We build service robots in small series and sell them to restaurants through dealers. The dealers ask for a life-size waitress in a long skirt that follows tape on the floor, greets guests and brings food to the table on a tray.

1. We plan 150 a year. Our workshop cuts, machines, welds, prints, paints and wires. Outside firms supply castings, mouldings, extrusions, springs, formed sheet and circuit boards.
2. She stands 1,500 mm tall, with a lit face and a voice.
3. The tray carries 10 kg. Its clear area is at least 310 x 185 mm, between 900 and 1,150 mm above the floor.
4. She parks in a 600 mm wide bay between kitchen units.
5. Two people lift her over steps, so she weighs no more than 45 kg.
6. The floor has magnetic tape 30 mm wide, read from 20 to 40 mm above it, and 125 kHz tags at the stops. Top speed is at least 0.4 m/s.
7. With a full tray she handles dry and wet tile (grip 0.3), ramps of 1:12 and edges of 2 mm.
8. On the level, the stop button or a power failure halts her within 200 mm from top speed, with a full tray. She then also stands still on the ramp.
9. She stops for people and furniture ahead, and on touching anything she has missed.
10. A push of 100 N at 1,150 mm height, from any side, must not turn her over, with the tray full or empty.
11. She works 9 hours between charges, on 24 V and 50 W on average.
12. Staff can wheel her away with the power off. A dealer changes the battery or a drive wheel on site without taking off the skirt.

The designer's answer:

**A tall figure in a 600 mm bay**

The push at the shoulder sets the base. At 45 kg, 100 N at 1,150 mm moves the floor reaction by 100 x 1,150 / 441 = 261 mm. The bay allows a skirt 576 mm across, with 12 mm free on each side, so its radius is 288 mm. I need nearly all of it, in every direction.

Two drive wheels and one castor would be the simplest base. But a triangle on a 258 mm radius comes within 129 mm of the middle, and goes over at 441 x 129 / 1,150 = 49 N. I take two drive wheels on a middle axle and four swivel castors. The robot then also turns on the spot.

Castors need room to swivel. The front ones sit 212 mm from the middle and sweep 58 mm, which brings them to just under 271 mm, inside the hem. They can't stand at the edge, so eight fixed legs do, on a 258 mm radius and 9 mm over the floor. On a level floor they touch only when she leans.

The tray's middle is 290 mm ahead of the axle, so the battery goes behind it. That isn't enough. Emergency braking makes about 67 N x 0.45 m = 30 N m. Without ballast the loaded rear castors hold only about 17 N m. Two 25 mm steel plates, 4 kg together, sit low at the back and raise that to 33 N m. They cost me mass that I don't have. Only 3 N m are to spare, and a load 31 mm ahead of the tray's middle uses them up: the rear castors then lift. A softer brake has to be worked out, and hard stops with a full tray are to be tested.

**Keeping two of six wheels on the floor**

If all six wheels were rigid, the drive wheels would hang in the air at the foot of a ramp. The castors touch 170 mm ahead of the axle and 184 mm behind it. With the front pair 170 mm up a 1:12 ramp, the axle floats 14.2 x 184 / 354 = 7.4 mm. So each drive wheel gets a swing arm that moves 3.6 degrees each way, or 8 mm at the wheel.

A long, soft spring presses each arm down: 33 mm of compression at 1.54 N/mm is 51 N. With leverage and the unit's own weight, that is about 115 N at each tyre. The arm's pivot is 42 mm high and 130 mm ahead of the axle, so each newton of drive adds 42 / 130 = 0.32 N of tyre load. On wet tile the tyres pull 76 N, and the loaded robot needs 46 N on the ramp. A flat steel beam joins both arms. It lets them rise together and shifts load to the outer wheel when she leans. The weld between each arm and its spring seat takes that load on 10 mm of length, so it is to be load-tested.

The 150 mm wheels turn at 60 rpm, which is 0.47 m/s. A 3 mm edge takes about 90 N, or 3.4 N m a wheel. I choose 60 W brushless motors with 50:1 gearheads, rated for 7 N m. The wheel sits straight on the gearhead's shaft. At a peak of 8 N m it puts √(149² + 107²) = 183 N on a shaft rated for 450 N. With the other wheel's 115 N on it too, that is √(264² + 107²) = 285 N, so I fit no outboard bearing. A sideways push at the tread bends the shaft as well, which is to be tested.

The drivers' electric brake fails with the power. Each motor therefore has a spring-applied brake of 0.05 N m, or 2.5 N m at the wheel. Two of them give 67 N, or 1.2 m/s². A release button opens them for pushing by hand.

**Metal inside, light shells outside**

The arms could be load-bearing shells. Strength would allow it, but then every glued seam would set the tray's height, and a cracked arm would put her out of service. I run the load through metal instead: steel arm tubes, shoulder bars and a 30 mm mast, and a 50 mm aluminium column on the top deck. The arm tube, 20 x 2, sees 50 N x 290 mm / 464 mm³ = 31 N/mm² at the shoulder. Nothing needs the arms to move, so they are fixed. Two dowels at each shoulder set the hand's height. An aluminium plate under the tray joins both wrists.

The skirt is the largest shell. Drawn from sheet, 1.05 m² of surface would come from a 0.26 m² footprint, so 4 mm of wall would need about 16 mm of sheet. I have it rotomoulded in polyethylene, closed, and routed open afterwards. Glue doesn't hold on that, so everything on it is screwed, riveted, snapped or melted in. The torso is shallow enough to form in ABS, as a front and a back that part at the widest line. Head, arms and small fittings are printed: 150 a year doesn't pay for moulds with that much shape.

Chassis plates are laser-cut. Steel goes where I need weight, or strength in little room, and aluminium into middle and top deck, posts and column, the castor bridge and the brackets of battery and tape sensor. In steel, top deck, column and posts would weigh 4.6 kg more. The top deck is 8 mm thick: 6 mm of aluminium would be a third as stiff as 6 mm of steel, and 8 mm is four fifths as stiff. A push of 100 N with a full tray puts 18 N/mm² on the column's foot, which yields at about 105 beside the weld. The tray is routed from 16 mm ABS, with a well 350 x 210 mm.

**Senses, leads and putting it together**

The tape sensor hangs 30 mm over the floor on an aluminium bracket, and the tag reader at 24 mm. Four ultrasonic sensors, 35 degrees apart, look ahead from the apron. At 300 mm ahead of the hem their beams pass over anything lower than 270 mm, so four more, with straight heads, sit 200 mm over the floor and reach down to about 70 mm there. The controller also compares motor current with what slope and acceleration explain, and opens the drive relay at 25 N too much.

Leads are made up with their plugs on. Where they cross a deck they pass 34 mm grommets or the battery's notch, and those of the figure climb the column and part at two connectors behind the back shell. Motor and brake leads have slack for the swing.

I build from the base plate up: rear castors, ballast and battery, middle deck, drive units and front castors from below, then top deck and column. Hem and skirt are lowered over these. Then come mast, arms, neck, torso, head and tray. The torso's back comes off with six screws. The 180 mm wide battery leaves through a 186 mm service opening. With the robot on blocks, a wheel slides 27 mm off its shaft and drops out past the skirt.

**The needs, one by one**

- Height, face and voice: met, 1,500 mm, with LEDs behind the eyes and smile and a loudspeaker in the skirt. How well she is heard in a full room is to be tested.
- Tray: met. The well is 350 x 210 mm, at 1,033 mm, and 10 kg put 31 N/mm² into the arm tubes, whose steel yields at 235.
- Bay: met, 576 mm. Parking with 12 mm a side is to be tested.
- Mass: missed. I expect 46.2 kg; with top deck, column and posts of steel it would be 50.8. The last 1.2 kg, and what new legs, lever, tray sensor, contact strips, grips and any larger castors add, has to come from the base plate, with balance and stiffness worked out anew. The grips are for the two people who lift her.
- Tape, tags and speed: met, 30 mm, 24 mm and 0.47 m/s.
- Ramp: to be tested. Going forward she clears it by calculation, but only just: the front legs overhang the castors' contact by 92 mm, where the ramp has risen 7.7 mm of their 9 mm. Backing onto a ramp is missed: the rear legs touch. The new legs must clear that too; until then the dealers' instructions for laying tape forbid routes that do it.
- Edges of 2 mm: met on dry tile. To be tested on wet tile when creeping: the front castors carry 227 N, so about 73 N is needed, and there is grip for 76 N. With the steel deck, column and posts they would carry 249 N and need 80. With the load 40 mm ahead of the tray's middle this is missed: it takes more than the 76 N, so larger front castors or more weight on the tyres must be worked out.
- Emergency stop: met by calculation, about 0.12 m, and some 6 mm more on wet tile, where the tyres slip at 63 N. Both that and the brakes' 67 N exceed the ramp's 46 N.
- Obstacles: missed. Things at tray height, or lower than the sensors see, are found only by touch. An ultrasonic sensor must also look ahead from under the tray; how it is held there, and how its lead gets through an arm, has to be worked out. How surely the other eight see people and chair legs, and whether the low ones take a ramp for an obstacle, is to be tested. Stopping on touch is missed as well: a light chair that yields at under 25 N is pushed along. Hem and tray need contact strips that open the drive relay.
- Push of 100 N: missed. I estimate that she goes over at 79 N sideways when empty, at 74 N slantwise forward when loaded, and at about 61 N slantwise backward when empty. The legs already use nearly the whole footprint. Outside the bay they must swing out through openings in the hem, and higher than 9 mm, or they catch on the ramp. How far has to be worked out at 45 kg and on the slope; whether guests trip over them is to be tested.
- Nine hours: met by calculation with a new pack. I keep a tenth of the charge for releasing the brakes. With 20 Ah that would leave 8.6 hours at 50 W, so the pack has 25 Ah, or 600 Wh, which leaves 10.8. Its 35 cells of 5 Ah, 21 x 70 mm each, fit the case of 180 x 100 x 135 mm. The average draw is to be measured, and how long an aged pack lasts: below 83% of its capacity she falls short of nine hours.
- Wheeling away: met with charge left, at about 25 N. Missed with a dead pack: one has to push low on the skirt and slip the brakes. At the shoulder those 25 + 67 = 92 N could tip her. A hand lever that opens the brakes, and lets them close when let go, must end that; how it reaches both motors has to be worked out.
- Battery and wheel on site: met, with 3 mm on each side of the battery in the opening.

The model that follows doesn't have the swinging legs, the sensor under the tray, the contact strips, the softer brakes and their lever, the grips, the larger front castors or more weight on the tyres, and the lighter base plate yet. We can't release her before they are in it.

design.py (build123d, millimetres) builds the pieces and their assembly, and ends with product, the parts list, where each made piece names the folder of its shop programs. Its other words: bodies: what moves as one, the first standing still; joins: how the copies of a body hold; joints: a tree, each at 0 in the pose drawn; stops: copies that meet at the end of a range; rolls: how it runs on the floor; springs: their two ends; cables: drawn only; order: each copy with the way it comes from, and how far; show: about six seconds of the product at work; along: threaded on before the wire is fixed; carries: the load of its use; yearly: how many are made in a year; spec: the ratings, loads, sizes and flows of such a product; drives: what moves each axis; tools: tool points with their payload. Part 1 of 4:

FILE: design.py
"""Waitress robot: a tape-guided base under a bell skirt, and a figure that holds a tray on two fixed arms. It faces -y; its left is +x."""

import functools
import math
from collections import namedtuple

from build123d import *


# ---- Skin. Rows: height, half width, depth in front, depth behind, fullness, bust, centre x, centre y
SKIRT_ROWS = [(79, 288, 288, 288), (130, 285, 285, 285), (200, 278, 278, 278), (300, 262, 262, 262), (410, 237, 237, 237), (520, 208, 208, 208),
              (630, 175, 170, 170), (690, 154, 145, 145), (750, 130, 117, 117), (800, 108, 90, 90), (840, 87, 65, 65)]
SKIRT_Z, SKIRT_EDGE, SKIRT_WALL = SKIRT_ROWS[0][0], 8, 4
WAIST_Z, WAIST_X, WAIST_Y = SKIRT_ROWS[-1][:3]
SKIRT_TOP, SKIRT_CAP, SKIRT_MOUTH_R, SKIRT_CROWN = 864, 8, 245, 8
SKIRT_BOLT_R, SKIRT_BOLTS = 260, 6
APRON = [(0, 273), (47, 282), (86, 306), (124, 352), (153, 417), (170, 490), (172, 545), (161, 620), (139, 700), (108, 770), (72, 846)]  # half of its outline
APRON_RISE = 1.2  # of the apron's moulded field
SONAR_Z, SONAR_ANGLES, SONAR_HOLE, SONAR_BEZEL, SONAR_DEEP = 521, (-52.5, -17.5, 17.5, 52.5), 18.5, 23, 24
SONAR_TILT, SONAR_HEAD, SONAR_KEY = 20, 13, 3  # the skirt leans back by 17 degrees, so the beams look 3 under level; a key keeps them so
LOW_SONAR_Z = 200  # the skirt leans back by only 7 degrees here, so these have straight heads, and look a little up from the floor
SPEAKER_Z, SOUND_HOLE, SOUND_RINGS = 750, 4, ((22, 6), (44, 12))  # radius and count round the middle hole
HATCH_W, HATCH_H, HATCH_Z, HATCH_R, HATCH_WALL, HATCH_LEDGE = 222, 440, 341, 35, 3, 18
HEM_R, HEM_Z, HEM_WALL, HEM_EDGE, HEM_DRAFT, HEM_HOLE, HEM_MOUTH_R = 276, 15, 3, 7, 2.6, 14, 250
NUT_HEAD_T, HEM_SPACER = 1.5, 13.5  # a spacer fills each hole of the hem under the rivet nut's head, so that the skirt's screws clamp steel on steel
HEM_SPACER_T = HEM_WALL - NUT_HEAD_T
BAND_X, BAND_Y, BAND_TOP = 92, 70, 878
BAND_PLAY, BAND_RISE, BAND_MOUTH = 1.5, 6, (2, 3.5)  # the figure hangs on the mast, and the skirt's spigot slides in the waistband, 4 up or down
BAND_SPIGOT, BAND_BORE, BAND_LUG_X, BAND_PITCH = 19, (82, 58), 57, (134, 24)

TORSO_ROWS = [(860, 88, 65, 65, 2.0, 0), (895, 93, 68, 67, 2.0, 0), (950, 106, 74, 70, 2.1, 0), (1000, 120, 84, 76, 2.2, 3), (1035, 130, 92, 80, 2.2, 14),
              (1070, 138, 97, 83, 2.2, 24), (1105, 147, 91, 84, 2.2, 17), (1140, 167, 77, 80, 2.2, 4), (1168, 176, 62, 68, 2.2, 0), (1186, 164, 52, 58, 2.2, 0),
              (1199, 123, 47, 52, 2.1, 0), (1213, 72, 44, 47, 2.0, 0), (1224, 55, 43, 45, 2.0, 0)]
TORSO_WALL, TORSO_X, TORSO_TOP = 3, 151, 1213
GLUE_LINE, SEAM_GAP, ARM_GAP = 0.1, 0.5, 1  # under the torso's shells, and at their trimmed edges
STRIP_Y, STRIP_Z, STRIP_T = (-14, 24), (900, 1100), 4  # a strip laps each side seam
BACK_SIDE_Y, BACK_SIDE_Z, BACK_END_Z = 13, (925, 1020), (888, 1203)  # the back's six screws
BUST_X, BUST_SPREAD = 62, 42
SCREEN_PAD, STOP_PAD, SWITCH_PAD = (214, 138, 16, 1088, 90), (58, 58, 28, 976, 80), (98, 36, 17, 918, 78)  # width, height, corner, middle's z, face's y
PAD_DRAFT, PAD_EDGE = 5, 5
SCREEN_CUT, SCREEN_BEZEL, SCREEN_VIEW, SCREEN_PITCH, SCREEN_DEEP = (168, 100), (196, 122, 8), (154, 86), (182, 90), 22  # 7 inch panel
SCREEN_WINDOW, SCREEN_SEAT = (SCREEN_CUT[0] + 1, SCREEN_CUT[1] + 1, 4.5), 4.5  # with the screen off, a hand reaches the shoulder screws and the buttons
STOP_HOLE, POWER_HOLE, RELEASE_HOLE, CHARGE_HOLE, SWITCH_X = 22.3, 19.2, 16.2, 16.2, 28  # IEC 60947-5-1 22 mm button, 19 and 16 mm buttons, GX16 socket
NECK_ROWS = [(TORSO_TOP, 72, 44, 47), (1224, 55, 43, 45), (1236, 46, 42.5, 43), (1252, 42.5, 42.5, 42.5), (1294, 42.5, 42.5, 42.5)]
NECK_R, NECK_TOP, PRINT_WALL = NECK_ROWS[-1][1], NECK_ROWS[-1][0], 2.5
NECK_PLAY, NECK_RISE = 1, 3  # head and neck are both screwed to the mast, 180 apart
NECK_SPIGOT, NECK_TAB, NECK_SCREW, NECK_LEAD = (100, 1194, 3), (18, 5), (-5, 1184), (12, 20, 14)  # half width, foot, wall; width, thickness; x, z; x, y, hole

HEAD_AT, HEAD_R = Vector(0, -6, 1388), 112  # the head's pieces are built round its centre
CHEEK_X, CHEEK_TURN, CHEEK_LIP = 67, 9, 5  # where an ear pod's rim meets the head shell
EAR_Y, EAR_Z, EAR_X, EAR_R, EAR_ROOT_R, EAR_BLEND = 6, 14, 128, 39, 48, 8
FACE_W, FACE_H, FACE_R, FACE_Z, FACE_T, FACE_LEDGE, FACE_PLAY, STROKE_PLAY = 158, 120, 36, -10, 2, 6, 0.4, 0.25
RIM_IN, RIM_OUT, RIM_T, RIM_GLUE = 4, 1, 1.5, 0.2  # the face's rim laps the seam between cover and head
EYE_X, EYE_Z, EYE_HALF, EYE_DROP, MOUTH_Z, MOUTH_HALF, MOUTH_RISE, STROKE = 36, 16, 20, 18, -56, 18, 9, 7.5
FACE_BOARD, FACE_BOARD_Y, FACE_BOARD_Z, FACE_PITCH, BOARD_T = (136, 101, 26), -56, -12.5, (92, 76), 1.6
GUIDE_LEG, GUIDE_T, MASK_T, FACE_PLUG_Z = 4, 2, 1.5, 26
WEB_T, WEB_W, POD_SCREWS, POD_SCREW_Y, POD_TAB_T = 4, 104, ((62, -24), (62, 24)), 66, 4
HEAD_INSERT, HEAD_INSERT_HOLE = 6, 4.1  # M3, bonded in

SHOULDER_Z, ELBOW = 1148, Vector(155, -82, 862)
ARM_ROWS = [(862, 33, 34, 34, 2.0, 0, 155, -82), (920, 32, 34, 34, 2.0, 0, 162, -65), (1000, 31, 37, 37, 2.0, 0, 171, -42), (1045, 30, 39, 39, 2.1, 0, 176, -30),
            (1090, 29, 41, 41, 2.2, 0, 179, -17), (1120, 37, 43, 43, 2.3, 0, 171, -8), (1150, 47, 42, 42, 2.4, 0, 160, -2), (1172, 51, 36, 36, 2.4, 0, 148, 0),
            (1186, 43, 25, 25, 2.3, 0, 138, 0), (1194, 18, 11, 11, 2.0, 0, 130, 0)]
ELBOW_R, ARMPIT_Z, ARM_RIBS, ARM_RIB_T, RIB_PLAY, ARM_BUILD_TILT = 37, 1075, (950, 1060), 4, 0.15, 45
FOREARM_YAW, FOREARM_RISE, CUFF = 9, 34, (13, 20, 37.5)  # the cuff ring's start, end and radius
# Rows of the forearm and hand: reach and rise from the elbow, tilt, half width, half thickness
FOREARM_ROWS = [(15, 10, 34, 34, 34), (58, 39, 34, 34, 34), (104, 70, 34, 32, 32), (145, 98, 34, 30, 29), (166, 112, 33, 29, 27.5),
                (180, 121, 32, 35, 31), (198, 133, 27, 39, 29), (222, 143, 17, 42, 24), (247, 150, 7, 41, 19), (266, 155, 0, 36, 11)]
FINGERS, FINGER_R, THUMB = ((-26, 284), (-9, 296), (9, 300), (26, 292)), 9, ((30, 205), (47, 250))  # offset and reach
PALM_GAP, FOREARM_RIBS = 0.5, (90, 175, 225)  # the hands stay clear of the tray, which lies on steel
TRAY_W, TRAY_D, TRAY_T, TRAY_Y, TRAY_Z, TRAY_R, TRAY_EDGE = 370, 230, 16, -290, 1020, 8, 2
TRAY_RIM, TRAY_WELL, TRAY_WELL_R = 10, 3, 8
TRAY_PLATE, TRAY_PLATE_R, TRAY_PLAY, TRAY_PITCH = (290, 130, 4), 10, 1, (100, 100)  # sunk in the tray's underside
TRAY_INSERT, WRIST_SCREWS, WRIST_HOLE, WRIST_POCKET = 6, (6, -8), 7, (13, 4.5)
BOW_AT, BOW_TILT, BOW_BAND = Vector(0, -52, 1212), 28, 1.2

# ---- Chassis
BASE_Z, BASE_T, BASE_R, RING_R, RING_H, RING_T, RING_ARC = 70, 6, 269, 269, 25, 3, 288  # the ring is open where the front castors swivel
BASE_TOP = BASE_Z + BASE_T
# The castors stand as far out as they can swivel inside the hem. The robot weighs 46.2 kg, with its centre 16 behind the axle and 315 up.
# With 10 kg on the tray 33 N m keep the rear castors down, up to 1.3 m/s2 of braking against the brakes' 1.2; empty, 34 N m keep the front ones down
FRONT_CASTOR_AT, REAR_CASTOR_AT = (95, -190), (150, 161)
CASTOR_WELL, CASTOR_NOTCH = 88, 94  # diameters: the front castors reach through the base plate to a bridge, and the flanges of skirt and hem pass it
BRIDGE, BRIDGE_R, BRIDGE_EAR, BRIDGE_FEET, BRIDGE_SPACER = (254, 64, 10), 8, 20, ((40, -212), (146, -168)), 16
# Anti-tip legs stand just inside the hem, and clear the foot and the crest of a 1:12 ramp when it drives forward.
# Sideways at the shoulder 61 N heel it by 1 degree; a leg catches it at 3.6 and holds to 79 N. Forward and loaded, the legs hold 96 N at the tray, or 390 N hanging on its edge
LEG_R, LEG_ANGLES, LEG_D, LEG_WALL, LEG_CLEAR = 258, (10, 45, 90, 170), 16, 2, 9  # angles from straight ahead, to each side
GLIDE_HEAD, GLIDE_DEEP, GLIDE_SKIN, GLIDE_OVER = 3, 11, 1.2, 0.3  # its ribs stand so much over the tube's bore
LEG_L = BASE_Z - LEG_CLEAR - GLIDE_HEAD
WEIGHT_W, WEIGHT_Y, WEIGHT_R, WEIGHT_T, WEIGHTS, WEIGHT_NOTCH, WEIGHT_SCREW = 230, 203, 261, 25, 2, 26, (85, 218)  # 4 kg, low and aft, against the load on the tray
MOTOR_BAY, WHEEL_BAY, BAY_R = (38, -52, 58), (163, 142, 250, 81), 4  # inner edge, front, back; inner edge in front and behind, outer edge, half length
WHEEL_NOTCH = (504, 162, 10)  # in the flanges of skirt and hem: a wheel slides 27 off its shaft and drops out, as does a whole drive unit, with the skirt on
POST_X, POST_Y, POST_L, POST_AF, POST_STUD, POST_RELIEF, POST_TAP, TAP_RUN_OUT = 125, 105, 150, 16, 21, 3, 20, 4
MID_Z, MID_T, MID_R, MID_NOTCH = BASE_TOP + POST_L, 3, 225, (200, 84)
MID_TOP = MID_Z + MID_T
TOP_Z, TOP_T, TOP_W, TOP_Y, TOP_R = MID_TOP + POST_L, 8, 290, 15, 20
DECK_TOP = TOP_Z + TOP_T
BASE_GROMMET, DECK_GROMMET = 20, 40  # holes; the bores pass the leads' plugs, the largest 22 x 14
CLINCH = (5.4, 7.9, 2)  # self-clinching nut M4: hole, body, height
BASE_GROMMETS, MID_GROMMETS, TOP_GROMMETS = ((0, -100), (0, -10)), ((0, -150), (88, -45), (-88, -45)), ((0, -90), (100, 50), (-100, 50))

# ---- Drive units. Places along the axle are distances from the robot's middle
AXLE_Z, WHEEL_D, WHEEL_W, WHEEL_X, TYRE_T, HUB_X, HUB_L = 75, 150, 40, 200, 13, 177, 28
GEAR_X, GEAR_W, GEAR_L, GEAR_PCD, GEAR_BOSS, GEAR_BOSS_L, SPIGOT_PLAY = 169, 80, 45, 94, 34, 2.5, 0.04  # 80 mm frame gearhead
GEAR_SHAFT, GEAR_SHAFT_L, GEAR_COLLAR, GEAR_TAP = 15, 35, 20, 14
GEAR_OFFSET = 15  # its shaft lies so far under its middle
MOTOR_D, MOTOR_L, MOTOR_PLUG_X, BRAKE_D, BRAKE_L = 76, 50, 99, 60, 30
SWING_T, SWING_W, SWING_NOSE, SWING_TAIL, SWING_CHIN = 6, 88, 17, 54, 38
SWING_X = GEAR_X + SWING_T / 2
# The pivot hangs under the base plate, low and far ahead: a newton of drive changes the wheel's load by 0.32 N
PIVOT_Y, PIVOT_Z, PIVOT_TUBE, PIVOT_L, PIN_D, PIN_L, PIN_PLAY, PIN_EDGE = -130, 42, 22, 50, 12, 68, 0.05, 0.8
CLEVIS_T, CLEVIS_IN, CLEVIS_W, CLEVIS_PITCH = 4, 52.6, 40, (26, 22)
PIN_GROOVE, PIN_GROOVE_W = CLEVIS_IN / 2 + CLEVIS_T + 0.4, 1.1  # DIN 471 groove
SEAT_X, SEAT_L, SEAT_Z, SEAT_HOLE, SWING_ANGLE = (110, 177), 42, 50, 13, 3.6  # 3.6 degrees are 8 mm at the wheel
# A twist beam joins both spring seats. The wheels rise and sink together freely, and against each other at about 22 N/mm, so that a sideways push puts both springs on the outer wheel
BEAM, BEAM_SCREWS = (288, 25, 4), (118, 135)
BEAM_Z = SEAT_Z - SWING_T / 2 - BEAM[2]
ROD_X, ROD_Y, ROD_L, ROD_D, ROD_STEM, ROD_STEM_L, ROD_TAP, BUMP_L, BUMP_BORE = 157, 68, 192, 16, 10, 52, 16, 20, 9.7
ROD_Z = MID_Z - ROD_L  # it hangs from the middle deck, and the washer under its end is the droop stop
# Empty, the tyres carry 51% of the weight, and loaded 42%. On wet tile (grip 0.3) they brake with 63 N and pull with 76, against 46 on a 1:12 ramp.
# Creeping up a 3 mm edge with both front castors takes 90 N of the drives' 187, and a grip of 0.35
SPRING_OD, SPRING_WIRE, SPRING_COILS, SPRING_FREE = 22, 2.2, 20, 206  # 1.54 N/mm: 51 N on the seat, 115 N at the wheel with the unit's weight, and 149 at peak torque
SPRING_L = MID_Z - SEAT_Z - SWING_T / 2
CAP_D, CAP_T, WHEEL_KEY, WHEEL_KEY_X = 25, 4, (5, 20, 3), 191  # DIN 6885: width, length, depth in the shaft

# ---- Electrics
PLUG_H, TAB_T, SOCKET_STEP, SENSOR_TAP, BATTERY_PLUG_X = 8, 2, 0.3, 8, 62
BATTERY, BATTERY_Y, STRAP_X, STRAP_W, STRAP_T = (180, 100, 135), 145, 25, 25, 1.5
ANGLE_W, ANGLE_FOOT, ANGLE_H, ANGLE_T, ANGLE_HOLE, ANGLE_X, ANGLE_Y = 24, 24, 30, 2, 15, 60, 118
CARRIER_Y, CARRIER_W, CARRIER_IN, CARRIER_H, CARRIER_FOOT, CARRIER_T, CARRIER_PITCH = BASE_GROMMETS[0][1], 120, 40, 24, 22, 2, (90, 70)
TRACK, TRACK_PITCH, TAG, TAG_PITCH, LEAD_HOLE = (150, 22, 16), 100, (64, 30, 12), 44, 14
HOLDER_H = 34  # of nylon between tag reader and base plate; the reader lies along the travel, 24 over the floor, and sees a tag for four frames
DRIVER, DRIVER_AT, DRIVER_PITCH = (62, 100, 30), (150, -15), 112
CONVERTER, CONVERTER_Y, CONVERTER_PITCH = (54, 64, 24), -92, 78
RAIL_L, RAIL_Y, RAIL_PITCH, RAIL_H, MODULE_W, MODULE_L, MODULE_H = 200, 36, 188, 7.5, 18, 80, 48  # EN 60715 rail, 35 x 7.5
GATE_X, RELEASE_FUSE_X, BREAKER_X, FUSE_X, TERMINALS_X, RELAY_X, DIODE_X, END_CLAMP_W = 74, 56, 38, 20, -7, -34, -52, 6
MAIN_BOARD, MAIN_Y, MAIN_PITCH = (150, 90), 105, (140, 80)
# Sockets of the main board: place of the middle
SOCKETS = {"supply": (-56, 32), "relay": (-56, 16), "right driver": (-56, 0), "left driver": (56, 0), "speaker": (56, 32), "track": (-56, -16), "tag": (56, -16),
           "sonar 1": (-54, -34), "sonar 2": (-36, -34), "screen": (-17, -34), "stop": (0, -34), "face": (16, -34), "sonar 3": (36, -34), "sonar 4": (54, -34),
           "low 1": (-36, -16), "low 2": (-18, -16), "low 3": (18, -16), "low 4": (36, -16)}
BAFFLE_D, BAFFLE_DEEP, BAFFLE_T = 104, 24, 4

# ---- Frame of the figure
# A column on the top deck ends inside the waistband, and the whole figure is bolted on there. The rated load moves the waist 1.0.
COLUMN_W, COLUMN_R, VENT = 50, 4, 8
MAST_W, MAST_WALL, MAST_R, MAST_TOP = 30, 2, 3, 1332
FOOT, FOOT_EARS, FOOT_PITCH, FOOT_HOLE = (104, 76, 6), (150, 40), (76, 50), 11  # the holes let the figure settle 2.5 each way on the skirt's spigot before it is tightened
COLUMN_TOP, MAST_Z = BAND_TOP - FOOT[2], BAND_TOP + FOOT[2]
BAR_D, TUBE_D, TUBE_WALL, TUBE_BEND, TUBE_START, TUBE_TIP = 22, 20, 2, 35, 8, Vector(124, -280, 995)
FLANGE_X, FLANGE_D, FLANGE_PCD, FLANGE_HOLE, BAR_FLANGE_T, ARM_FLANGE_T = 151, 59, 45, 15, 4, 6
DOWEL, DOWEL_R, DOWEL_ANGLE, DOWEL_PRESS, DOWEL_PLAY = 5, 21, 60, 0.02, 0.03  # two dowels set each hand's height within 0.3; their holes are cut after welding
DOWEL_FLOAT = 1.5  # the second one lies in a slot that points at the first, so their pitch may stray by half of this each way
TUBE_X = FLANGE_X + BAR_FLANGE_T + ARM_FLANGE_T + TUBE_D / 2
ARM_LEAN = math.degrees(math.atan2(-ELBOW.Y, SHOULDER_Z - ELBOW.Z))
NECK_PLATE, NECK_PLATE_Z, HEAD_SCREWS = (50, 76, 5), 1340, ((-15, 10), (15, 10), (0, 28))
COLUMN_TIES, MAST_TIES, LOOM_D, TIE_W, TIE_T = (560, 800), (1030, 1120), 4.4, 3.6, 1.2
WAIST_PLUG, FACE_PLUG, PLUG_Z = (42, 12, 44), (11, 12, 44), 942  # mated pairs of 4.2 mm pitch, tied to the mast behind the back shell

# ---- Bought units
# Swivel castors: wheel diameter, tread width, floor to plate top, axle behind the swivel axis, hub length, axle bolt, sheet thickness, diameter and height of the swivel bearing
Castor = namedtuple("Castor", "d tread height trail hub axle sheet race race_h")
FRONT_CASTOR, REAR_CASTOR = Castor(75, 25, 100, 20, 32, 8, 2.5, 50, 9), Castor(50, 20, 70, 23, 25, 6, 2, 40, 8)
CASTOR_PLATE, CASTOR_PITCH, CASTOR_HOLE = (60, 60), (48, 48), 6.2
BRIDGE_Z = FRONT_CASTOR.height
# Emergency stop button, 22 mm
STOP_D = 22  # threaded body in the hole
STOP_COLLAR = 29.5  # collar diameter
STOP_COLLAR_H = 11  # collar height
STOP_HEAD = 40  # mushroom head diameter
STOP_HEAD_H = 19  # head height
STOP_RISE = 39  # head's top above the panel
STOP_TRAVEL = 5  # travel to the latch
STOP_PANEL = 2  # panel thickness for which the nut is drawn
STOP_MAX_PANEL = 5  # thickest panel
STOP_NUT = 29  # fixing ring diameter
STOP_NUT_H = 6  # fixing ring height
STOP_DEEP = 47  # depth behind the panel's front
STOP_BLOCK_W = 10  # width of one contact block
STOP_BLOCK_L = 38  # length of the contact blocks
STOP_BLOCKS = 2  # contact blocks side by side
STOP_SCREW = 5.5  # head of a terminal screw, turned from behind
# Push buttons: barrel thread, head diameter, button diameter, threaded length, depth without the tabs, nut across flats, places of the tabs, diameters of light rings
Push = namedtuple("Push", "barrel head button thread depth nut tabs rings")
POWER_PUSH = Push(19, 22, 14.5, 16, 30, 22, ((-4.75, 0), (0, 0), (4.75, 0), (0, -4.75), (0, 4.75)), (16.9,))
RELEASE_PUSH = Push(16, 18, 12, 15, 26, 18, ((-4, 0), (0, 0), (4, 0)), ())
PUSH_HEAD_H = 2  # head height
PUSH_RAISE = 0.3  # how far the button stands above the head
PUSH_TRAVEL = 2.5  # button travel
PUSH_TAB_L = 7  # tab length
PUSH_PANEL = 2  # panel thickness for which the nut is drawn
# Charge socket GX16
CHARGE_RING = 3  # pins on the circle
CHARGE_PC = 7.6  # pins' circle
CHARGE_PIND = 2  # pin diameter
CHARGE_THREAD = 16  # thread, pitch 1 mm
CHARGE_FRONT = 11.5  # from the panel's back to the front end
CHARGE_FLANGE = 19  # flange diameter
CHARGE_FT = 2.5  # flange thickness
CHARGE_REAR = 16  # diameter behind the flange
CHARGE_BACK = 7.5  # from the panel's back to the insert's end
CHARGE_CUP = 4.5  # length of the solder cups
CHARGE_L = 23.5  # length overall
CHARGE_INSIDE = 13.2  # bore for the plug
CHARGE_NUT = 18  # nut across flats
CHARGE_PANEL = 2  # panel thickness for which the nut is drawn
CHARGE_NUTT = 2  # nut thickness
# Loudspeaker 78 x 78
SPEAKER_W = 78  # frame's width, both ways
SPEAKER_DEEP = 34  # depth behind the flange
SPEAKER_CUT = 73  # cut-out
SPEAKER_PITCH = 63  # between the screw holes, both ways
SPEAKER_HOLE = 4  # screw hole
SPEAKER_TRAY = 20  # basket depth
SPEAKER_MAG = 50  # magnet diameter
SPEAKER_MAG_T = 8  # magnet thickness
SPEAKER_MAG_ID = 22  # magnet's hole
SPEAKER_PLATE = 3  # thickness of each steel plate at the magnet
# Flanged bush 12 x 14 x 12
BUSH_BORE = 12  # shaft diameter
BUSH_OD = 14  # housing bore
BUSH_OVER = 0.06  # it is sold so much over the bore
BUSH_L = 12  # length in all, flange included
BUSH_FLANGE = 20  # flange diameter
BUSH_T = 1  # flange thickness
BUSH_CH = 0.8  # length of the lead-in outside
# Circlip DIN 471 12 x 1
PIN_CLIP_T = 1  # ring thickness
PIN_CLIP_LUG = 3.3  # height of the lugs, across the ring
PIN_CLIP_B = 1.8  # ring's width opposite the gap
PIN_CLIP_HOLE = 1.7  # plier holes
PIN_CLIP_WIDE = 3.4  # width of a lug, along the ring
PIN_CLIP_GROOVE = 11.5  # groove diameter
PIN_CLIP_GAP = 3.3  # gap between the lugs, fitted
# Standoff M3 x 8
STANDOFF_M = 3  # both threads, major diameter
STANDOFF_PITCH = 0.5  # thread pitch
STANDOFF_L = 8  # length of the hexagon, the height that it gives
STANDOFF_STUD = 6  # stud length
STANDOFF_AF = 5.5  # width across flats
STANDOFF_DEPTH = 6  # female thread depth
MAIN_Z = DECK_TOP + STANDOFF_L
# Heads of screws: diameter, height, socket. Nuts: across flats, height
CAP_HEADS = {3: (5.5, 3, 2.5), 4: (7, 4, 3), 5: (8.5, 5, 4), 6: (10, 6, 5), 8: (13, 8, 6)}  # ISO 4762
BUTTON_HEADS = {4: (7.6, 2.2, 2.5), 5: (9.5, 2.75, 3)}  # ISO 7380
SUNK_HEADS = {6: (13.44, 3.72, 4)}  # ISO 10642
PAN_HEADS = {3.5: (6.6, 2.9)}
M8_LOCK_NUT, M5_WASHER, M6_LARGE_WASHER, M6_CLAMP_WASHER, M8_WASHER = (13, 6.8, 9.2), (5.3, 10, 1), (6.4, 18, 1.6), (6.4, 17, 3), (8.4, 16, 1.6)

SIDES = (1, -1)  # left, right
UP, DOWN = (Align.CENTER, Align.CENTER, Align.MIN), (Align.CENTER, Align.CENTER, Align.MAX)
OVER, FAR = Rot(180, 0, 0), 1000


# ---------------------------------------------------------------- Lofts and places
def smooth(rows, count):
    """Rows at even steps, on curves that pass through the given ones and never overshoot them."""
    steps = [math.hypot(b[0] - a[0], max(abs(v - u) for u, v in zip(a[1:4], b[1:4]))) for a, b in zip(rows, rows[1:])]
    rates = [[(v - u) / h for u, v in zip(a, b)] for a, b, h in zip(rows, rows[1:], steps)]
    slopes = [rates[0], *([2 * p * q / (p + q) if p * q > 0 else 0 for p, q in zip(a, b)] for a, b in zip(rates, rates[1:])), rates[-1]]
    out = []
    for i in range(count):
        s, k = i * sum(steps) / (count - 1), 0
        while k < len(steps) - 1 and s > steps[k]:
            s, k = s - steps[k], k + 1
        t, h = s / steps[k], steps[k]
        out.append([(1 + 2 * t) * (1 - t) ** 2 * a + t * (1 - t) ** 2 * h * p + t * t * (3 - 2 * t) * b + t * t * (t - 1) * h * q for a, b, p, q in zip(rows[k], rows[k + 1], slopes[k], slopes[k + 1])])
    return out


def section(row, count, first):
    """Points round one level section, from the point number first."""
    z, half, front, back, full, bust, cx, cy = (*row, *(2, 0, 0, 0)[len(row) - 4:])
    points = []
    for k in range(first, first + count):
        c, s = math.cos(2 * math.pi * k / count), math.sin(2 * math.pi * k / count)
        r = (abs(c) ** full + abs(s) ** full) ** (-1 / full)
        x, y = half * r * c, (back if s > 0 else front) * r * s
        swell = min(s, 0) * bust * sum(math.exp(-((x - side * BUST_X) / BUST_SPREAD) ** 2) for side in SIDES)
        points.append(Vector(cx + x, cy + y + swell, z))
    return points


def body(rows, wall, levels, count, first=1):
    """A smooth solid through the rows; with a wall, the room that lies so far inside it."""
    grid = [section(row, count, first) for row in smooth(rows, levels)]
    wires = []
    for i, loop in enumerate(grid):
        low, high = grid[max(i - 1, 0)], grid[min(i + 1, levels - 1)]
        ways = [(high[k] - low[k]).cross(loop[(k + 1) % count] - loop[k - 1]).normalized() for k in range(count)]
        if i in (0, levels - 1):  # the ends stay level
            ways = [Vector(v.X, v.Y, 0) / (v.X ** 2 + v.Y ** 2) for v in ways]
        wires.append(Wire([Edge.make_spline([p + v * wall for p, v in zip(loop, ways)], periodic=True, parameters=list(range(count + 1)))]))
    return Solid.make_loft(wires)


def block(x=(-FAR, FAR), y=(-FAR, FAR), z=(-FAR, 2 * FAR)):
    return Solid.make_box(x[1] - x[0], y[1] - y[0], z[1] - z[0], Plane((x[0], y[0], z[0])))


def facing(at, way, across=None):
    """A place at a point, with its z along way."""
    return Plane(origin=at, z_dir=way, x_dir=across).location


def grid(pitch):
    return [(sx * pitch[0] / 2, sy * pitch[1] / 2) for sx in SIDES for sy in SIDES]


def paired(*points):
    """The points on the left, and then their mirror images."""
    return [(side * x, y) for side in SIDES for x, y in points]


def circle(radius, count, start=0):
    return [(radius * math.cos(math.radians(start + 360 * k / count)), radius * math.sin(math.radians(start + 360 * k / count))) for k in range(count)]


def from_above(points, z):
    return [Pos(x, y, z) for x, y in points]


def from_below(points, z):
    return [Pos(x, y, z) * OVER for x, y in points]


def on_surface(solid, start, way):
    """The place where a line from inside leaves a body: z is the surface's normal, x is level."""
    point, normal = max(solid.find_intersection_points(Axis(start, way)), key=lambda hit: hit[0].dot(Vector(way)))
    return facing(point, normal, Vector(0, 0, 1).cross(normal))


def outward(angle):
    """The level direction at an angle from straight ahead, toward the robot's left."""
    return Vector(math.sin(math.radians(angle)), -math.cos(math.radians(angle)), 0)


# ---------------------------------------------------------------- Skirt
@functools.cache
def bell(wall=0):
    return body(SKIRT_ROWS, wall, 14, 16)


def apron_prism(inset=0):
    half = [(max(x - inset, 0), z + inset * max(1 - x / 150, 0)) for x, z in APRON]
    with BuildPart() as prism:
        with BuildSketch(Plane.XZ):
            with BuildLine():
                edge = Spline(*[(-x, z) for x, z in half[:0:-1]], *half)
                Line(edge @ 1, edge @ 0)
            make_face()
        extrude(amount=FAR, dir=(0, -1, 0))
    return prism.part


def hatch_outline(inset=0):
    with BuildSketch() as outline:
        RectangleRounded(HATCH_W - 2 * inset, HATCH_H - 2 * inset, HATCH_R - inset)
    return outline.sketch


def hatch_prism(inset=0):
    with BuildPart() as prism:
        with BuildSketch(Plane((0, 0, HATCH_Z), x_dir=(-1, 0, 0), z_dir=(0, 1, 0))):
            add(hatch_outline(inset))
        extrude(amount=FAR)
    return prism.part


@functools.cache
def skirt_solid(wall=0):
    """The skirt as moulded, shut at both ends, or the room inside it."""
    with BuildPart() as skirt:
        add(bell(wall))
        if wall:
            add(block(z=(0, SKIRT_Z + wall)), mode=Mode.SUBTRACT)
        fillet(skirt.edges().group_by(Axis.Z)[0], SKIRT_EDGE - wall)
        with BuildSketch(Plane.XY.offset(WAIST_Z)):  # spigot under the waistband
            if wall:
                Ellipse(WAIST_X - wall, WAIST_Y - wall)
            else:
                add(Pos(0, 0, -WAIST_Z) * skirt.faces().sort_by(Axis.Z)[-1])
        extrude(amount=SKIRT_TOP + SKIRT_CAP - WAIST_Z - wall, dir=(0, 0, 1))
        for share, inset in ((0.4, wall / 2), (1, 2 * wall)) if wall else ((1, 0),):  # the apron's moulded field, which runs out softly inside
            add(bell(wall - share * APRON_RISE) & apron_prism(inset) & block(z=(0, WAIST_Z - 2 * share * wall)))
        with Locations((0, 0, SKIRT_Z + wall)):  # the floor's crown is cut away with it
            Cone(40, SKIRT_MOUTH_R - 5, SKIRT_CROWN, align=DOWN)
    return skirt.part


@functools.cache
def sonar_places():
    return [on_surface(bell(-APRON_RISE), (0, 0, SONAR_Z), outward(angle)) for angle in SONAR_ANGLES]


@functools.cache
def low_sonar_places():
    """Under the apron, on the plain skirt."""
    return [on_surface(bell(), (0, 0, LOW_SONAR_Z), outward(angle)) for angle in SONAR_ANGLES]


@functools.cache
def speaker_place():
    return on_surface(bell(-APRON_RISE), (0, 0, SPEAKER_Z), outward(0))


def sonar_keys():
    return [place * Pos(0, SONAR_HOLE / 2) for place in sonar_places() + low_sonar_places()]


@functools.cache
def baffle_screws():
    # Glue doesn't hold on polyethylene, so the top and bottom holes of the rosette take the screws of the loudspeaker's baffle
    place = speaker_place()
    return [on_surface(bell(-APRON_RISE), (place * Pos(0, side * SOUND_RINGS[-1][0], -BAFFLE_DEEP)).position, Plane(place).z_dir) for side in SIDES]


def sound_holes():
    rings = [(x, y) for radius, count in SOUND_RINGS for x, y in circle(radius, count, 90) if abs(y) < SOUND_RINGS[-1][0] - 1]
    return [speaker_place() * Pos(x, y) for x, y in [(0, 0), *rings]] + baffle_screws()


@functools.cache
def hatch_screws():
    pitch = (HATCH_W - HATCH_LEDGE, HATCH_H - 2 * HATCH_R - HATCH_LEDGE)
    return [on_surface(bell(-HATCH_WALL), (x, 0, HATCH_Z + z), (0, 1, 0)) for x, z in grid(pitch)]


def skirt_bolts():
    return circle(SKIRT_BOLT_R, SKIRT_BOLTS, 30)


def mouth(radius):
    """The opening in a flange over the chassis, with a notch at each drive wheel and each front castor."""
    with BuildSketch() as opening:
        Circle(radius)
        RectangleRounded(*WHEEL_NOTCH)
        with Locations(*paired(FRONT_CASTOR_AT)):
            Circle(CASTOR_NOTCH / 2)
        fillet([v for v in opening.vertices() if abs(math.hypot(v.X, v.Y) - radius) < 0.01], 5)
    return opening.sketch


def make_skirt():
    with BuildPart() as skirt:
        add(skirt_solid())
        add(skirt_solid(SKIRT_WALL), mode=Mode.SUBTRACT)
        add(block(z=(SKIRT_TOP, 2 * FAR)), mode=Mode.SUBTRACT)
        with BuildSketch(Plane.XY.offset(SKIRT_Z)):
            add(mouth(SKIRT_MOUTH_R))
        extrude(amount=SKIRT_CROWN + 2, both=True, mode=Mode.SUBTRACT)
        add(hatch_prism(HATCH_LEDGE), mode=Mode.SUBTRACT)  # service opening
        with Locations(*sonar_places(), *low_sonar_places()):
            Cylinder(SONAR_HOLE / 2, 20, mode=Mode.SUBTRACT)
        with Locations(*sonar_keys()):  # under the bezels
            Cylinder(SONAR_KEY / 2, 20, mode=Mode.SUBTRACT)
        with Locations(*sound_holes()):
            Cylinder(SOUND_HOLE / 2, 40, mode=Mode.SUBTRACT)
        with Locations(*hatch_screws()):  # for M4 inserts
            Cylinder(2.5, 24, mode=Mode.SUBTRACT)
        with Locations(*[(x, y, SKIRT_Z) for x, y in skirt_bolts()]):  # for M6 rivet nuts
            Cylinder(4.5, 14, mode=Mode.SUBTRACT)
    return skirt.part


def make_hatch():
    with BuildPart() as hatch:
        add(bell(-HATCH_WALL) & hatch_prism())
        add(bell(), mode=Mode.SUBTRACT)
        with Locations(*hatch_screws()):
            Cylinder(2.25, 16, mode=Mode.SUBTRACT)
    return hatch.part


def hem_solid(wall=0, low=HEM_Z):
    top = SKIRT_Z - wall
    with BuildPart() as pan:
        with Locations((0, 0, low)):
            Cone(HEM_R - wall + (top - low) * math.tan(math.radians(HEM_DRAFT)), HEM_R - wall, top - low, align=UP)
        fillet(pan.edges().filter_by(GeomType.CIRCLE).sort_by(Axis.Z)[-1], HEM_EDGE - wall)
    return pan.part


def hem_mouth():
    """It also clears the tips of the outermost castor screws."""
    with BuildSketch() as opening:
        add(mouth(HEM_MOUTH_R))
        with Locations(*[p for p in castor_screws(REAR_CASTOR_AT) if math.hypot(*p) > HEM_MOUTH_R]):
            Circle(HEM_HOLE / 2)
    return opening.sketch


def make_hem_band():
    with BuildPart() as hem:
        add(hem_solid())
        add(hem_solid(HEM_WALL, HEM_Z - 5), mode=Mode.SUBTRACT)
        with BuildSketch(Plane.XY.offset(SKIRT_Z)):  # its flange is clamped between base plate and skirt
            add(hem_mouth())
            with Locations(*skirt_bolts()):
                Circle(HEM_HOLE / 2)
        extrude(amount=-2 * HEM_WALL, mode=Mode.SUBTRACT)
    return hem.part


def make_hem_spacer():
    return sleeve(HEM_SPACER, 6.6, HEM_SPACER_T, 0)


def make_waistband():
    wide, deep, shoulder = WAIST_X + BAND_PLAY, WAIST_Y + BAND_PLAY, SKIRT_TOP + BAND_RISE
    with BuildPart() as band:
        with BuildSketch(Plane.XY.offset(WAIST_Z)):
            Ellipse(BAND_X, BAND_Y)
        extrude(amount=BAND_TOP - WAIST_Z)
        chamfer(band.edges().group_by(Axis.Z)[-1], 1)
        add(chest(TORSO_WALL + GLUE_LINE) & block(z=(BAND_TOP, BAND_TOP + BAND_SPIGOT)))  # spigot, which the torso's shells lie on
        with BuildSketch(Plane.XY.offset(WAIST_Z)):  # socket for the skirt, with a mouth that clears its flare
            Ellipse(wide, deep)
        extrude(amount=shoulder - WAIST_Z, mode=Mode.SUBTRACT)
        for flare, z in ((BAND_MOUTH[0], 0), (-BAND_MOUTH[0], 2 * BAND_MOUTH[1])):
            with BuildSketch(Plane.XY.offset(WAIST_Z + z)):
                Ellipse(wide + flare, deep + flare)
        loft(mode=Mode.SUBTRACT)
        with BuildSketch(Plane.XY.offset(BAND_TOP)):
            Ellipse(*BAND_BORE)
        extrude(amount=FAR, mode=Mode.SUBTRACT)
        with BuildSketch(Plane.XY.offset(shoulder)):  # a lug stays under each ear of the mast's foot, with holes for M4 inserts
            Ellipse(*BAND_BORE)
            Rectangle(2 * BAND_LUG_X, FAR, mode=Mode.INTERSECT)
            add(drilled((5, grid(BAND_PITCH))))
        extrude(amount=BAND_TOP - shoulder, mode=Mode.SUBTRACT)
        with Locations(back_screws()[-2]):  # for an M4 insert
            Cylinder(2.5, 24, mode=Mode.SUBTRACT)
    return band.part


def make_speaker_baffle():
    with BuildPart() as baffle:
        with Locations((0, 0, -BAFFLE_DEEP)):
            Cylinder(BAFFLE_D / 2, BAFFLE_DEEP + 5, align=UP)
        with Locations((0, 0, BAFFLE_T - BAFFLE_DEEP)):
            Cylinder(BAFFLE_D / 2 - BAFFLE_T, BAFFLE_DEEP + 5, align=UP, mode=Mode.SUBTRACT)
        with Locations(*[(x, y, -BAFFLE_DEEP) for x, y in grid((SPEAKER_PITCH, SPEAKER_PITCH))]):
            Cylinder(4.5, 9, align=UP)
            Cylinder(1.4, 10, align=UP, mode=Mode.SUBTRACT)
        with Locations(*[speaker_place().inverse() * place for place in baffle_screws()]):
            Cylinder(5, BAFFLE_DEEP - BAFFLE_T + 1, align=DOWN)
            Cylinder(1.4, BAFFLE_DEEP - 2 * BAFFLE_T, align=DOWN, mode=Mode.SUBTRACT)
        Cylinder(35, 3 * BAFFLE_DEEP, mode=Mode.SUBTRACT)
        add(speaker_place().inverse() * bell(SKIRT_WALL - APRON_RISE + 0.05), mode=Mode.INTERSECT)  # its rim follows the skirt
    return baffle.part


# ---------------------------------------------------------------- Torso and neck
@functools.cache
def chest(wall=0, side=1):
    return body(TORSO_ROWS, wall, 30, 32, 8 * side)


def pad(size, wall=0):
    """A flat seat that is drawn out of the back, or the room inside it."""
    width, height, corner, z, y = size
    depth, grow = y - 20, math.tan(math.radians(PAD_DRAFT))
    with BuildPart() as seat:
        for down in (wall, depth):
            with BuildSketch(Plane((0, y - down, z), x_dir=(-1, 0, 0), z_dir=(0, 1, 0))):
                more = down * grow - wall
                RectangleRounded(width + 2 * more, height + 2 * more, corner + more)
        loft()
        fillet(seat.edges().group_by(Axis.Y)[-1], PAD_EDGE - wall)
    return seat.part


@functools.cache
def back_solid(wall=0):
    with BuildPart() as back:
        add(chest(wall, -1))
        for size in (SCREEN_PAD, STOP_PAD, SWITCH_PAD):
            add(pad(size, wall))
    return back.part


def on_pad(size, x=0):
    return facing((x, size[4], size[3]), (0, 1, 0), (-1, 0, 0))


def torso_trim(side):
    """What is kept of the formed front (-1) or back (1)."""
    return block((ARM_GAP - TORSO_X, TORSO_X - ARM_GAP), sorted((side * SEAM_GAP, side * FAR)), (BAND_TOP + SEAM_GAP, TORSO_TOP - SEAM_GAP))


@functools.cache
def back_screws():
    """Two in the left seam strip, two in the right one, one in the waistband and one in the neck."""
    sides = [on_surface(chest(), (0, BACK_SIDE_Y, z), (side, 0, 0)) for side in SIDES for z in BACK_SIDE_Z]
    return sides + [on_surface(chest(0, -1), (0, 0, z), (0, 1, 0)) for z in BACK_END_Z]


def make_torso_front():
    with BuildPart() as front:
        add(chest() & torso_trim(-1))
        add(chest(TORSO_WALL), mode=Mode.SUBTRACT)
    return front.part


def make_torso_back():
    with BuildPart() as back:
        add(back_solid() & torso_trim(1))
        add(back_solid(TORSO_WALL), mode=Mode.SUBTRACT)
        with BuildSketch(on_pad(SCREEN_PAD)):
            RectangleRounded(*SCREEN_WINDOW)
            with Locations(*grid(SCREEN_PITCH)):  # for M3 inserts
                Circle(2)
        extrude(amount=-2 * TORSO_WALL, mode=Mode.SUBTRACT)
        for place, hole in ((on_pad(STOP_PAD), STOP_HOLE), (on_pad(SWITCH_PAD, SWITCH_X), POWER_HOLE), (on_pad(SWITCH_PAD), RELEASE_HOLE), (on_pad(SWITCH_PAD, -SWITCH_X), CHARGE_HOLE)):
            with Locations(place):
                Cylinder(hole / 2, 4 * TORSO_WALL, mode=Mode.SUBTRACT)
        with Locations(*back_screws()):
            Cylinder(2.25, 4 * TORSO_WALL, mode=Mode.SUBTRACT)
    return back.part


@functools.cache
def make_seam_strip_left():  # bonded in the front shell; the back is screwed to it
    with BuildPart() as strip:
        add(chest(TORSO_WALL + GLUE_LINE) & block((0, FAR), STRIP_Y, STRIP_Z))
        add(chest(TORSO_WALL + GLUE_LINE + STRIP_T), mode=Mode.SUBTRACT)
        with Locations(*back_screws()[:2]):  # for M4 inserts
            Cylinder(2.5, 24, mode=Mode.SUBTRACT)
    return strip.part


def make_seam_strip_right():
    with BuildPart() as strip:
        add(make_seam_strip_left())
        mirror(about=Plane.YZ, mode=Mode.REPLACE)
    return strip.part


@functools.cache
def throat(wall=0):
    return body(NECK_ROWS, wall, 12, 16)


def neck_screw():
    return facing((NECK_SCREW[0], MAST_W / 2 + NECK_TAB[1], NECK_SCREW[1]), (0, 1, 0))


def make_neck():  # its seam lies under the bow
    (wide, foot, wall), (x, z), (tab, thick), skin = NECK_SPIGOT, NECK_SCREW, NECK_TAB, TORSO_WALL + GLUE_LINE
    with BuildPart() as spigot:  # the torso's shells lie on it, and it laps their seams on the shoulders
        add(chest(skin) & block(x=(-wide, wide), z=(foot, TORSO_TOP)))
        add(chest(skin + wall), mode=Mode.SUBTRACT)
        with Locations(back_screws()[-1] * Pos(0, 0, -skin - 1.5)):  # boss for an M4 insert
            Cylinder(5.5, wall + 1, align=DOWN)
            Cylinder(2.5, 20, mode=Mode.SUBTRACT)
    with BuildPart() as neck:
        add(throat())
        add(throat(PRINT_WALL) & block(z=(TORSO_TOP + PRINT_WALL, NECK_TOP - 3)), mode=Mode.SUBTRACT)
        add(spigot.part)
        with Locations((0, 0, NECK_TOP)):
            Cylinder(NECK_R - 2 * PRINT_WALL, 10, mode=Mode.SUBTRACT)
        add(block((x - tab / 2, x + tab / 2), (MAST_W / 2, MAST_W / 2 + thick), (z - tab / 2, TORSO_TOP)))  # tab on the mast's back
        with Locations(neck_screw()):
            Cylinder(2.25, 3 * thick, mode=Mode.SUBTRACT)
        with BuildSketch(Plane.XY.offset(TORSO_TOP)):  # the floor fits round the mast, and passes the neck plate and the face's lead
            with Locations((0, MAST_W / 2)):
                Rectangle(MAST_W + 0.6, MAST_W, align=(Align.CENTER, Align.MAX))
            with Locations((0, -MAST_W / 2 - NECK_PLATE[2] / 2 + 1)):
                RectangleRounded(NECK_PLATE[0] + 6, NECK_PLATE[2] + 6, 2)
            with Locations(NECK_LEAD[:2]):
                Circle(NECK_LEAD[2] / 2)
        extrude(amount=PRINT_WALL + 1, mode=Mode.SUBTRACT)
    return neck.part


# ---------------------------------------------------------------- Head
def ball(radius):
    with BuildPart() as sphere:
        Sphere(radius, rotation=(0, 0, 90))
    return sphere.part


def face_outline(inset=0):
    with BuildSketch() as outline:
        with Locations((0, FACE_Z)):
            RectangleRounded(FACE_W - 2 * inset, FACE_H - 2 * inset, FACE_R - inset)
    return outline.sketch


def forward(sketch, start=0):
    """A sketch of the face's plane, drawn out to the front."""
    with BuildPart() as prism:
        with BuildSketch(Plane.XZ.offset(start)):
            add(sketch)
        extrude(amount=2 * HEAD_R)
    return prism.part


def features():
    """Both eyes and the smile, each as the three points of its stroke."""
    eyes = [[(side * EYE_X - EYE_HALF, EYE_Z - EYE_DROP), (side * EYE_X, EYE_Z), (side * EYE_X + EYE_HALF, EYE_Z - EYE_DROP)] for side in SIDES]
    return [*eyes, [(-MOUTH_HALF, MOUTH_Z + MOUTH_RISE), (0, MOUTH_Z), (MOUTH_HALF, MOUTH_Z + MOUTH_RISE)]]


def strokes(play=0):
    with BuildSketch() as marks:
        for start, corner, end in features():
            for tip in (start, end):
                SlotCenterPoint(((tip[0] + corner[0]) / 2, (tip[1] + corner[1]) / 2), tip, STROKE + 2 * play)
    return marks.sketch


def cheek(side=1):
    """The plane of an ear pod's rim; z points out of the head."""
    way = Vector(side * math.cos(math.radians(CHEEK_TURN)), -math.sin(math.radians(CHEEK_TURN)), 0)
    return facing(way * CHEEK_X, way)


@functools.cache
def skull():
    """The head's ball with both ears, hollow, and with the face's window and its ledge."""
    def shape(wall):
        with BuildPart() as solid:
            add(ball(HEAD_R - wall))
            with Locations(*[facing((side * (EAR_X - wall), EAR_Y, EAR_Z), (side, 0, 0)) for side in SIDES]):
                Cone(EAR_ROOT_R - wall, EAR_R - wall, 50, align=DOWN)
            if not wall:
                fillet([e for e in solid.edges() if e.geom_type == GeomType.BSPLINE], EAR_BLEND)
                fillet([e for e in solid.edges() if abs(abs(e.center().X) - EAR_X) < 0.01], 4)
        return solid.part

    with BuildPart() as head:
        add(shape(0))
        add(shape(PRINT_WALL) - (forward(face_outline(-3)) - ball(HEAD_R - FACE_T - PRINT_WALL)), mode=Mode.SUBTRACT)
        add(forward(face_outline()) - ball(HEAD_R - FACE_T), mode=Mode.SUBTRACT)
        add(forward(face_outline(FACE_LEDGE)), mode=Mode.SUBTRACT)
    return head.part

def face_screws():
    return [(x, FACE_BOARD_Z + z) for x, z in grid(FACE_PITCH)]


def head_inserts():
    """The mouths of the four posts for the face board, and of the four bosses for the ear pods."""
    return [facing((x, FACE_BOARD_Y, z), (0, -1, 0)) for x, z in face_screws()] + [facing((side * x, POD_SCREW_Y, z), (0, -1, 0)) for side in SIDES for x, z in POD_SCREWS]


def make_head_shell():
    web_y, neck = -MAST_W / 2 - NECK_PLATE[2] - HEAD_AT.Y, Vector(0, 0, NECK_TOP + NECK_RISE) - HEAD_AT
    with BuildPart() as fittings:
        with Locations(neck):  # collar on the neck
            Cylinder(NECK_R + NECK_PLAY + PRINT_WALL, 30, align=DOWN)
            Cylinder(NECK_R + NECK_PLAY + PRINT_WALL, 3, align=UP)
        with BuildSketch(Plane.XZ.offset(-web_y)):  # web, screwed to the mast
            Rectangle(WEB_W, 2 * HEAD_R)
            with Locations((0, 42)):
                RectangleRounded(64, 76, 16, mode=Mode.SUBTRACT)
            with Locations(*[(x, NECK_PLATE_Z + z - HEAD_AT.Z) for x, z in HEAD_SCREWS]):
                Circle(2.75, mode=Mode.SUBTRACT)
        extrude(amount=WEB_T)
        with Locations(*head_inserts()[:4]):
            Cone(5.5, 4, web_y - FACE_BOARD_Y - 1, align=DOWN)
        with Locations(*head_inserts()[4:]):
            Cylinder(4.5, 40, align=DOWN)
        with Locations(*head_inserts()):
            Cylinder(HEAD_INSERT_HOLE / 2, HEAD_INSERT, align=DOWN, mode=Mode.SUBTRACT)
            Cylinder(1.7, HEAD_INSERT + 3, align=DOWN, mode=Mode.SUBTRACT)
        add(ball(HEAD_R - 1), mode=Mode.INTERSECT)
    with BuildPart() as shell:
        add(skull())
        with Locations(*[cheek(side) for side in SIDES]):
            Cylinder(2 * HEAD_R, HEAD_R, align=UP, mode=Mode.SUBTRACT)
        add(fittings.part)
        with Locations(neck):
            Cylinder(NECK_R + NECK_PLAY, 40, align=DOWN, mode=Mode.SUBTRACT)
            Cylinder(NECK_R - 2 * PRINT_WALL, 2 * 3.5, mode=Mode.SUBTRACT)
    return shell.part


@functools.cache
def make_ear_pod_left():
    lip = math.sqrt((HEAD_R - PRINT_WALL) ** 2 - CHEEK_X ** 2) - 0.4
    with BuildPart() as fittings:
        with Locations(cheek() * Pos(0, 0, 1)):  # lip in the head shell's rim
            Cylinder(lip, 2 * CHEEK_LIP + 2)
            Cylinder(lip - 2, 2 * CHEEK_LIP + 2, mode=Mode.SUBTRACT)
        add(forward(face_outline(-4)), mode=Mode.SUBTRACT)
        with BuildSketch(Plane.XZ.offset(-POD_SCREW_Y)):  # tabs, screwed from inside
            with Locations(*[(x + 19, z) for x, z in POD_SCREWS]):
                SlotCenterToCenter(38, 12)
            with Locations(*POD_SCREWS):
                Circle(1.8, mode=Mode.SUBTRACT)
        extrude(amount=POD_TAB_T)
        add(ball(HEAD_R - 1), mode=Mode.INTERSECT)
    with BuildPart() as pod:
        add(skull())
        with Locations(cheek()):
            Cylinder(2 * HEAD_R, HEAD_R, align=UP, mode=Mode.INTERSECT)
        add(fittings.part)
        with Locations(facing((EAR_X, EAR_Y, EAR_Z), (1, 0, 0))):  # sunk middle inside the ear's rim
            Cylinder(EAR_R - 7, 1.6, mode=Mode.SUBTRACT)
    return pod.part


def make_ear_pod_right():
    with BuildPart() as pod:
        add(make_ear_pod_left())
        mirror(about=Plane.YZ, mode=Mode.REPLACE)
    return pod.part


def make_face_cover():
    with BuildPart() as cover:
        add(forward(face_outline(FACE_PLAY)) & ball(HEAD_R))
        add(ball(HEAD_R - FACE_T), mode=Mode.SUBTRACT)
        add(forward(strokes(STROKE_PLAY)), mode=Mode.SUBTRACT)  # the light guide ends flush in these slots
    return cover.part


def make_face_rim():
    with BuildPart() as rim:
        add(forward(face_outline(-RIM_OUT) - face_outline(RIM_IN)) & ball(HEAD_R + RIM_GLUE + RIM_T))
        add(ball(HEAD_R + RIM_GLUE), mode=Mode.SUBTRACT)
    return rim.part


def face_plate(hole):
    with BuildSketch() as plate:
        with Locations((0, FACE_BOARD_Z)):
            RectangleRounded(*FACE_BOARD)
        with Locations(*face_screws()):
            Circle(hole / 2, mode=Mode.SUBTRACT)
    return plate.sketch


def make_light_guide():
    back = BOARD_T + GUIDE_LEG - FACE_BOARD_Y
    with BuildPart() as guide:
        with BuildSketch(Plane.XZ.offset(back)):
            add(face_plate(3.4))
        extrude(amount=GUIDE_T)
        with BuildSketch(Plane.XZ.offset(back)):  # legs on the face board
            with Locations(*face_screws()):
                Circle(3.5)
                Circle(1.7, mode=Mode.SUBTRACT)
        extrude(amount=-GUIDE_LEG)
        add(forward(strokes(), back + 1) & ball(HEAD_R))
    return guide.part


def make_light_mask():
    with BuildPart() as mask:
        with BuildSketch():
            add(face_plate(3.4))
            add(strokes(STROKE_PLAY), mode=Mode.SUBTRACT)
        extrude(amount=MASK_T)
    return mask.part


def make_face_board():
    with BuildPart() as board:
        with BuildSketch():
            add(face_plate(3.2))
        extrude(amount=BOARD_T)
    return board.part


# ---------------------------------------------------------------- Arms and tray
def arm_plane():
    """The plane between an upper arm's halves: at the elbow, x across, z forward."""
    return Plane(ELBOW, x_dir=(1, 0, 0), z_dir=(0, -math.cos(math.radians(ARM_LEAN)), math.sin(math.radians(ARM_LEAN))))


def wrist_frame():
    """At the elbow, with -y toward the hand."""
    return Pos(ELBOW) * Rot(0, 0, -FOREARM_YAW)


def along_forearm(distance):
    return wrist_frame() * Rot(90 - FOREARM_RISE, 0, 0) * Pos(0, 0, distance)


def tube_points():
    """Start, corner and tip of the left arm's tube."""
    return Vector(TUBE_X, 0, SHOULDER_Z) + arm_plane().y_dir * TUBE_START, Vector(TUBE_X, ELBOW.Y, ELBOW.Z), TUBE_TIP


def along_tube(distance):
    _, corner, tip = tube_points()
    way = (tip - corner).normalized()
    return facing(corner + way * distance, way)


@functools.cache
def upper_arm(wall=0):
    with BuildPart() as arm:
        add(body(ARM_ROWS, wall, 20, 16, 3))
        with Locations(ELBOW):
            Sphere(ELBOW_R - wall, rotation=(0, 0, 70))
        add(block(x=(0, TORSO_X + wall), z=(ARMPIT_Z - wall, 2 * FAR)), mode=Mode.SUBTRACT)  # flat against the torso
    return arm.part


@functools.cache
def upper_arm_shell():
    with BuildPart() as shell:
        add(upper_arm())
        add(upper_arm(PRINT_WALL) - [block(z=(z, z + ARM_RIB_T)) for z in ARM_RIBS], mode=Mode.SUBTRACT)  # ribs on the tube
        with Locations(facing(tube_points()[0], tube_points()[1] - tube_points()[0])):
            Cylinder(TUBE_D / 2 + RIB_PLAY, SHOULDER_Z - ARM_RIBS[0] + 40, align=UP, mode=Mode.SUBTRACT)
        with Locations(facing((TORSO_X, 0, SHOULDER_Z), (1, 0, 0))):  # for the shoulder flange
            Cylinder(FLANGE_D / 2 + 0.5, 4 * PRINT_WALL, mode=Mode.SUBTRACT)
        with Locations(along_forearm(0)):  # open to the forearm
            Cylinder(28, 70, align=UP, mode=Mode.SUBTRACT)
    return shell.part


def arm_build():
    """The frame of an upper arm's halves: they lean in it as they do in the printer."""
    return Pos(0, ELBOW.Y, ELBOW.Z) * Rot(ARM_BUILD_TILT - ARM_LEAN, 0, 0)


def arm_half(keep, side=1):  # the seam is filled and painted over
    with BuildPart() as half:
        add(upper_arm_shell())
        split(bisect_by=arm_plane(), keep=keep)
        if side < 0:
            mirror(about=Plane.YZ, mode=Mode.REPLACE)
    with BuildPart() as leaning:
        add(arm_build().inverse() * half.part)
    return leaning.part


def make_upper_arm_front_left():
    return arm_half(Keep.TOP)


def make_upper_arm_back_left():
    return arm_half(Keep.BOTTOM)


def make_upper_arm_front_right():
    return arm_half(Keep.TOP, -1)


def make_upper_arm_back_right():
    return arm_half(Keep.BOTTOM, -1)


def forearm_loft(rows, wall):
    wires = []
    for reach, rise, tilt, wide, thick in smooth(rows, 18):
        place = wrist_frame() * Pos(0, -reach, rise) * Rot(90 - tilt, 0, 0)
        points = [(place * Pos(x * (wide - wall), y * (thick - wall))).position for x, y in circle(1, 12, -60)]
        wires.append(Wire([Edge.make_spline(points, periodic=True, parameters=list(range(13)))]))
    return Solid.make_loft(wires)


@functools.cache
def make_forearm_left():
    start, end, cuff = CUFF
    level = TRAY_Z - ELBOW.Z - 2
    digits = [((x, FOREARM_ROWS[-2][0]), (x, reach)) for x, reach in FINGERS] + [THUMB]
    with BuildPart() as room:
        add(forearm_loft(FOREARM_ROWS[:-1], PRINT_WALL))
        with Locations(along_forearm(0)):
            Cylinder(FOREARM_ROWS[0][3] - PRINT_WALL - 0.5, end + 2, align=UP)
        with Locations(*[along_tube(distance) for distance in FOREARM_RIBS]):  # ribs on the tube
            Cylinder(60, 6, mode=Mode.SUBTRACT)
    with BuildPart() as ring:
        with Locations(along_forearm(start)):
            Cylinder(cuff, end - start, align=UP)
        fillet(ring.edges().filter_by(GeomType.CIRCLE), 2.5)
    with BuildPart() as forearm:
        add(forearm_loft(FOREARM_ROWS, 0))
        add(ring.part)
        for (x0, y0), (x1, y1) in digits:
            root, tip = (wrist_frame() * Pos(x0, -y0, level)).position, (wrist_frame() * Pos(x1, -y1, level)).position
            add(facing(root, tip - root, (0, 0, 1)) * finger((tip - root).length))
        add(room.part, mode=Mode.SUBTRACT)
        add(block(z=(TRAY_Z - PALM_GAP, 2 * FAR)), mode=Mode.SUBTRACT)  # the open hand lies under the tray
        add(upper_arm(), mode=Mode.SUBTRACT)
        with Locations(along_tube(FOREARM_RIBS[0] - 10)):  # tube and wrist block reach through the palm
            Cylinder(TUBE_D / 2 + RIB_PLAY, tube_legs()[1] + wrist_cut()[0] + 2 * TUBE_D - FOREARM_RIBS[0], align=UP, mode=Mode.SUBTRACT)
    return forearm.part


def finger(length):
    with BuildPart() as digit:
        with BuildSketch(Plane.XZ):
            with BuildLine():
                Polyline((0, length + FINGER_R - 1.5), (0, 0), (FINGER_R + 1, 0), (FINGER_R - 1.5, length))
                RadiusArc((FINGER_R - 1.5, length), (0, length + FINGER_R - 1.5), 1.5 - FINGER_R)
            make_face()
        revolve(axis=Axis.Z)
    return digit.part


def make_forearm_right():
    with BuildPart() as forearm:
        add(make_forearm_left())
        mirror(about=Plane.YZ, mode=Mode.REPLACE)
    return forearm.part


def wrist_points():
    """The four screws in the wrist blocks, from the tray's middle."""
    points = [(wrist_place(side) * hole).position for side in SIDES for hole in wrist_holes()]
    return [(p.X, p.Y - TRAY_Y) for p in points]


def tray_pocket():
    with BuildSketch() as pocket:
        RectangleRounded(TRAY_PLATE[0] + 2 * TRAY_PLAY, TRAY_PLATE[1] + 2 * TRAY_PLAY, TRAY_PLATE_R + TRAY_PLAY)
    return pocket.sketch


def make_tray_plate():  # it joins both wrists
    with BuildPart() as plate:
        with BuildSketch():
            RectangleRounded(*TRAY_PLATE[:2], TRAY_PLATE_R)
            add(drilled((WRIST_HOLE, wrist_points()), (4.5, grid(TRAY_PITCH))), mode=Mode.SUBTRACT)
        extrude(amount=TRAY_PLATE[2])
    return plate.part


def make_tray():
    with BuildPart() as tray:
        with BuildSketch():
            RectangleRounded(TRAY_W, TRAY_D, TRAY_R)
        extrude(amount=TRAY_T)
        fillet(tray.edges().group_by(Axis.Z)[-1], TRAY_EDGE)
        with BuildSketch(Plane.XY.offset(TRAY_T)):  # shallow well inside the rim
            RectangleRounded(TRAY_W - 2 * TRAY_RIM, TRAY_D - 2 * TRAY_RIM, TRAY_WELL_R)
        extrude(amount=-TRAY_WELL, mode=Mode.SUBTRACT)
        extrude(tray_pocket(), amount=TRAY_PLATE[2], mode=Mode.SUBTRACT)
        with Locations(*from_above(grid(TRAY_PITCH), TRAY_PLATE[2])):  # for M4 inserts
            Cylinder(2.5, TRAY_INSERT + 1, align=UP, mode=Mode.SUBTRACT)
        with Locations(*from_above(wrist_points(), TRAY_PLATE[2])):  # over the wrist screws
            Cylinder(WRIST_POCKET[0] / 2, WRIST_POCKET[1], align=UP, mode=Mode.SUBTRACT)
    return tray.part
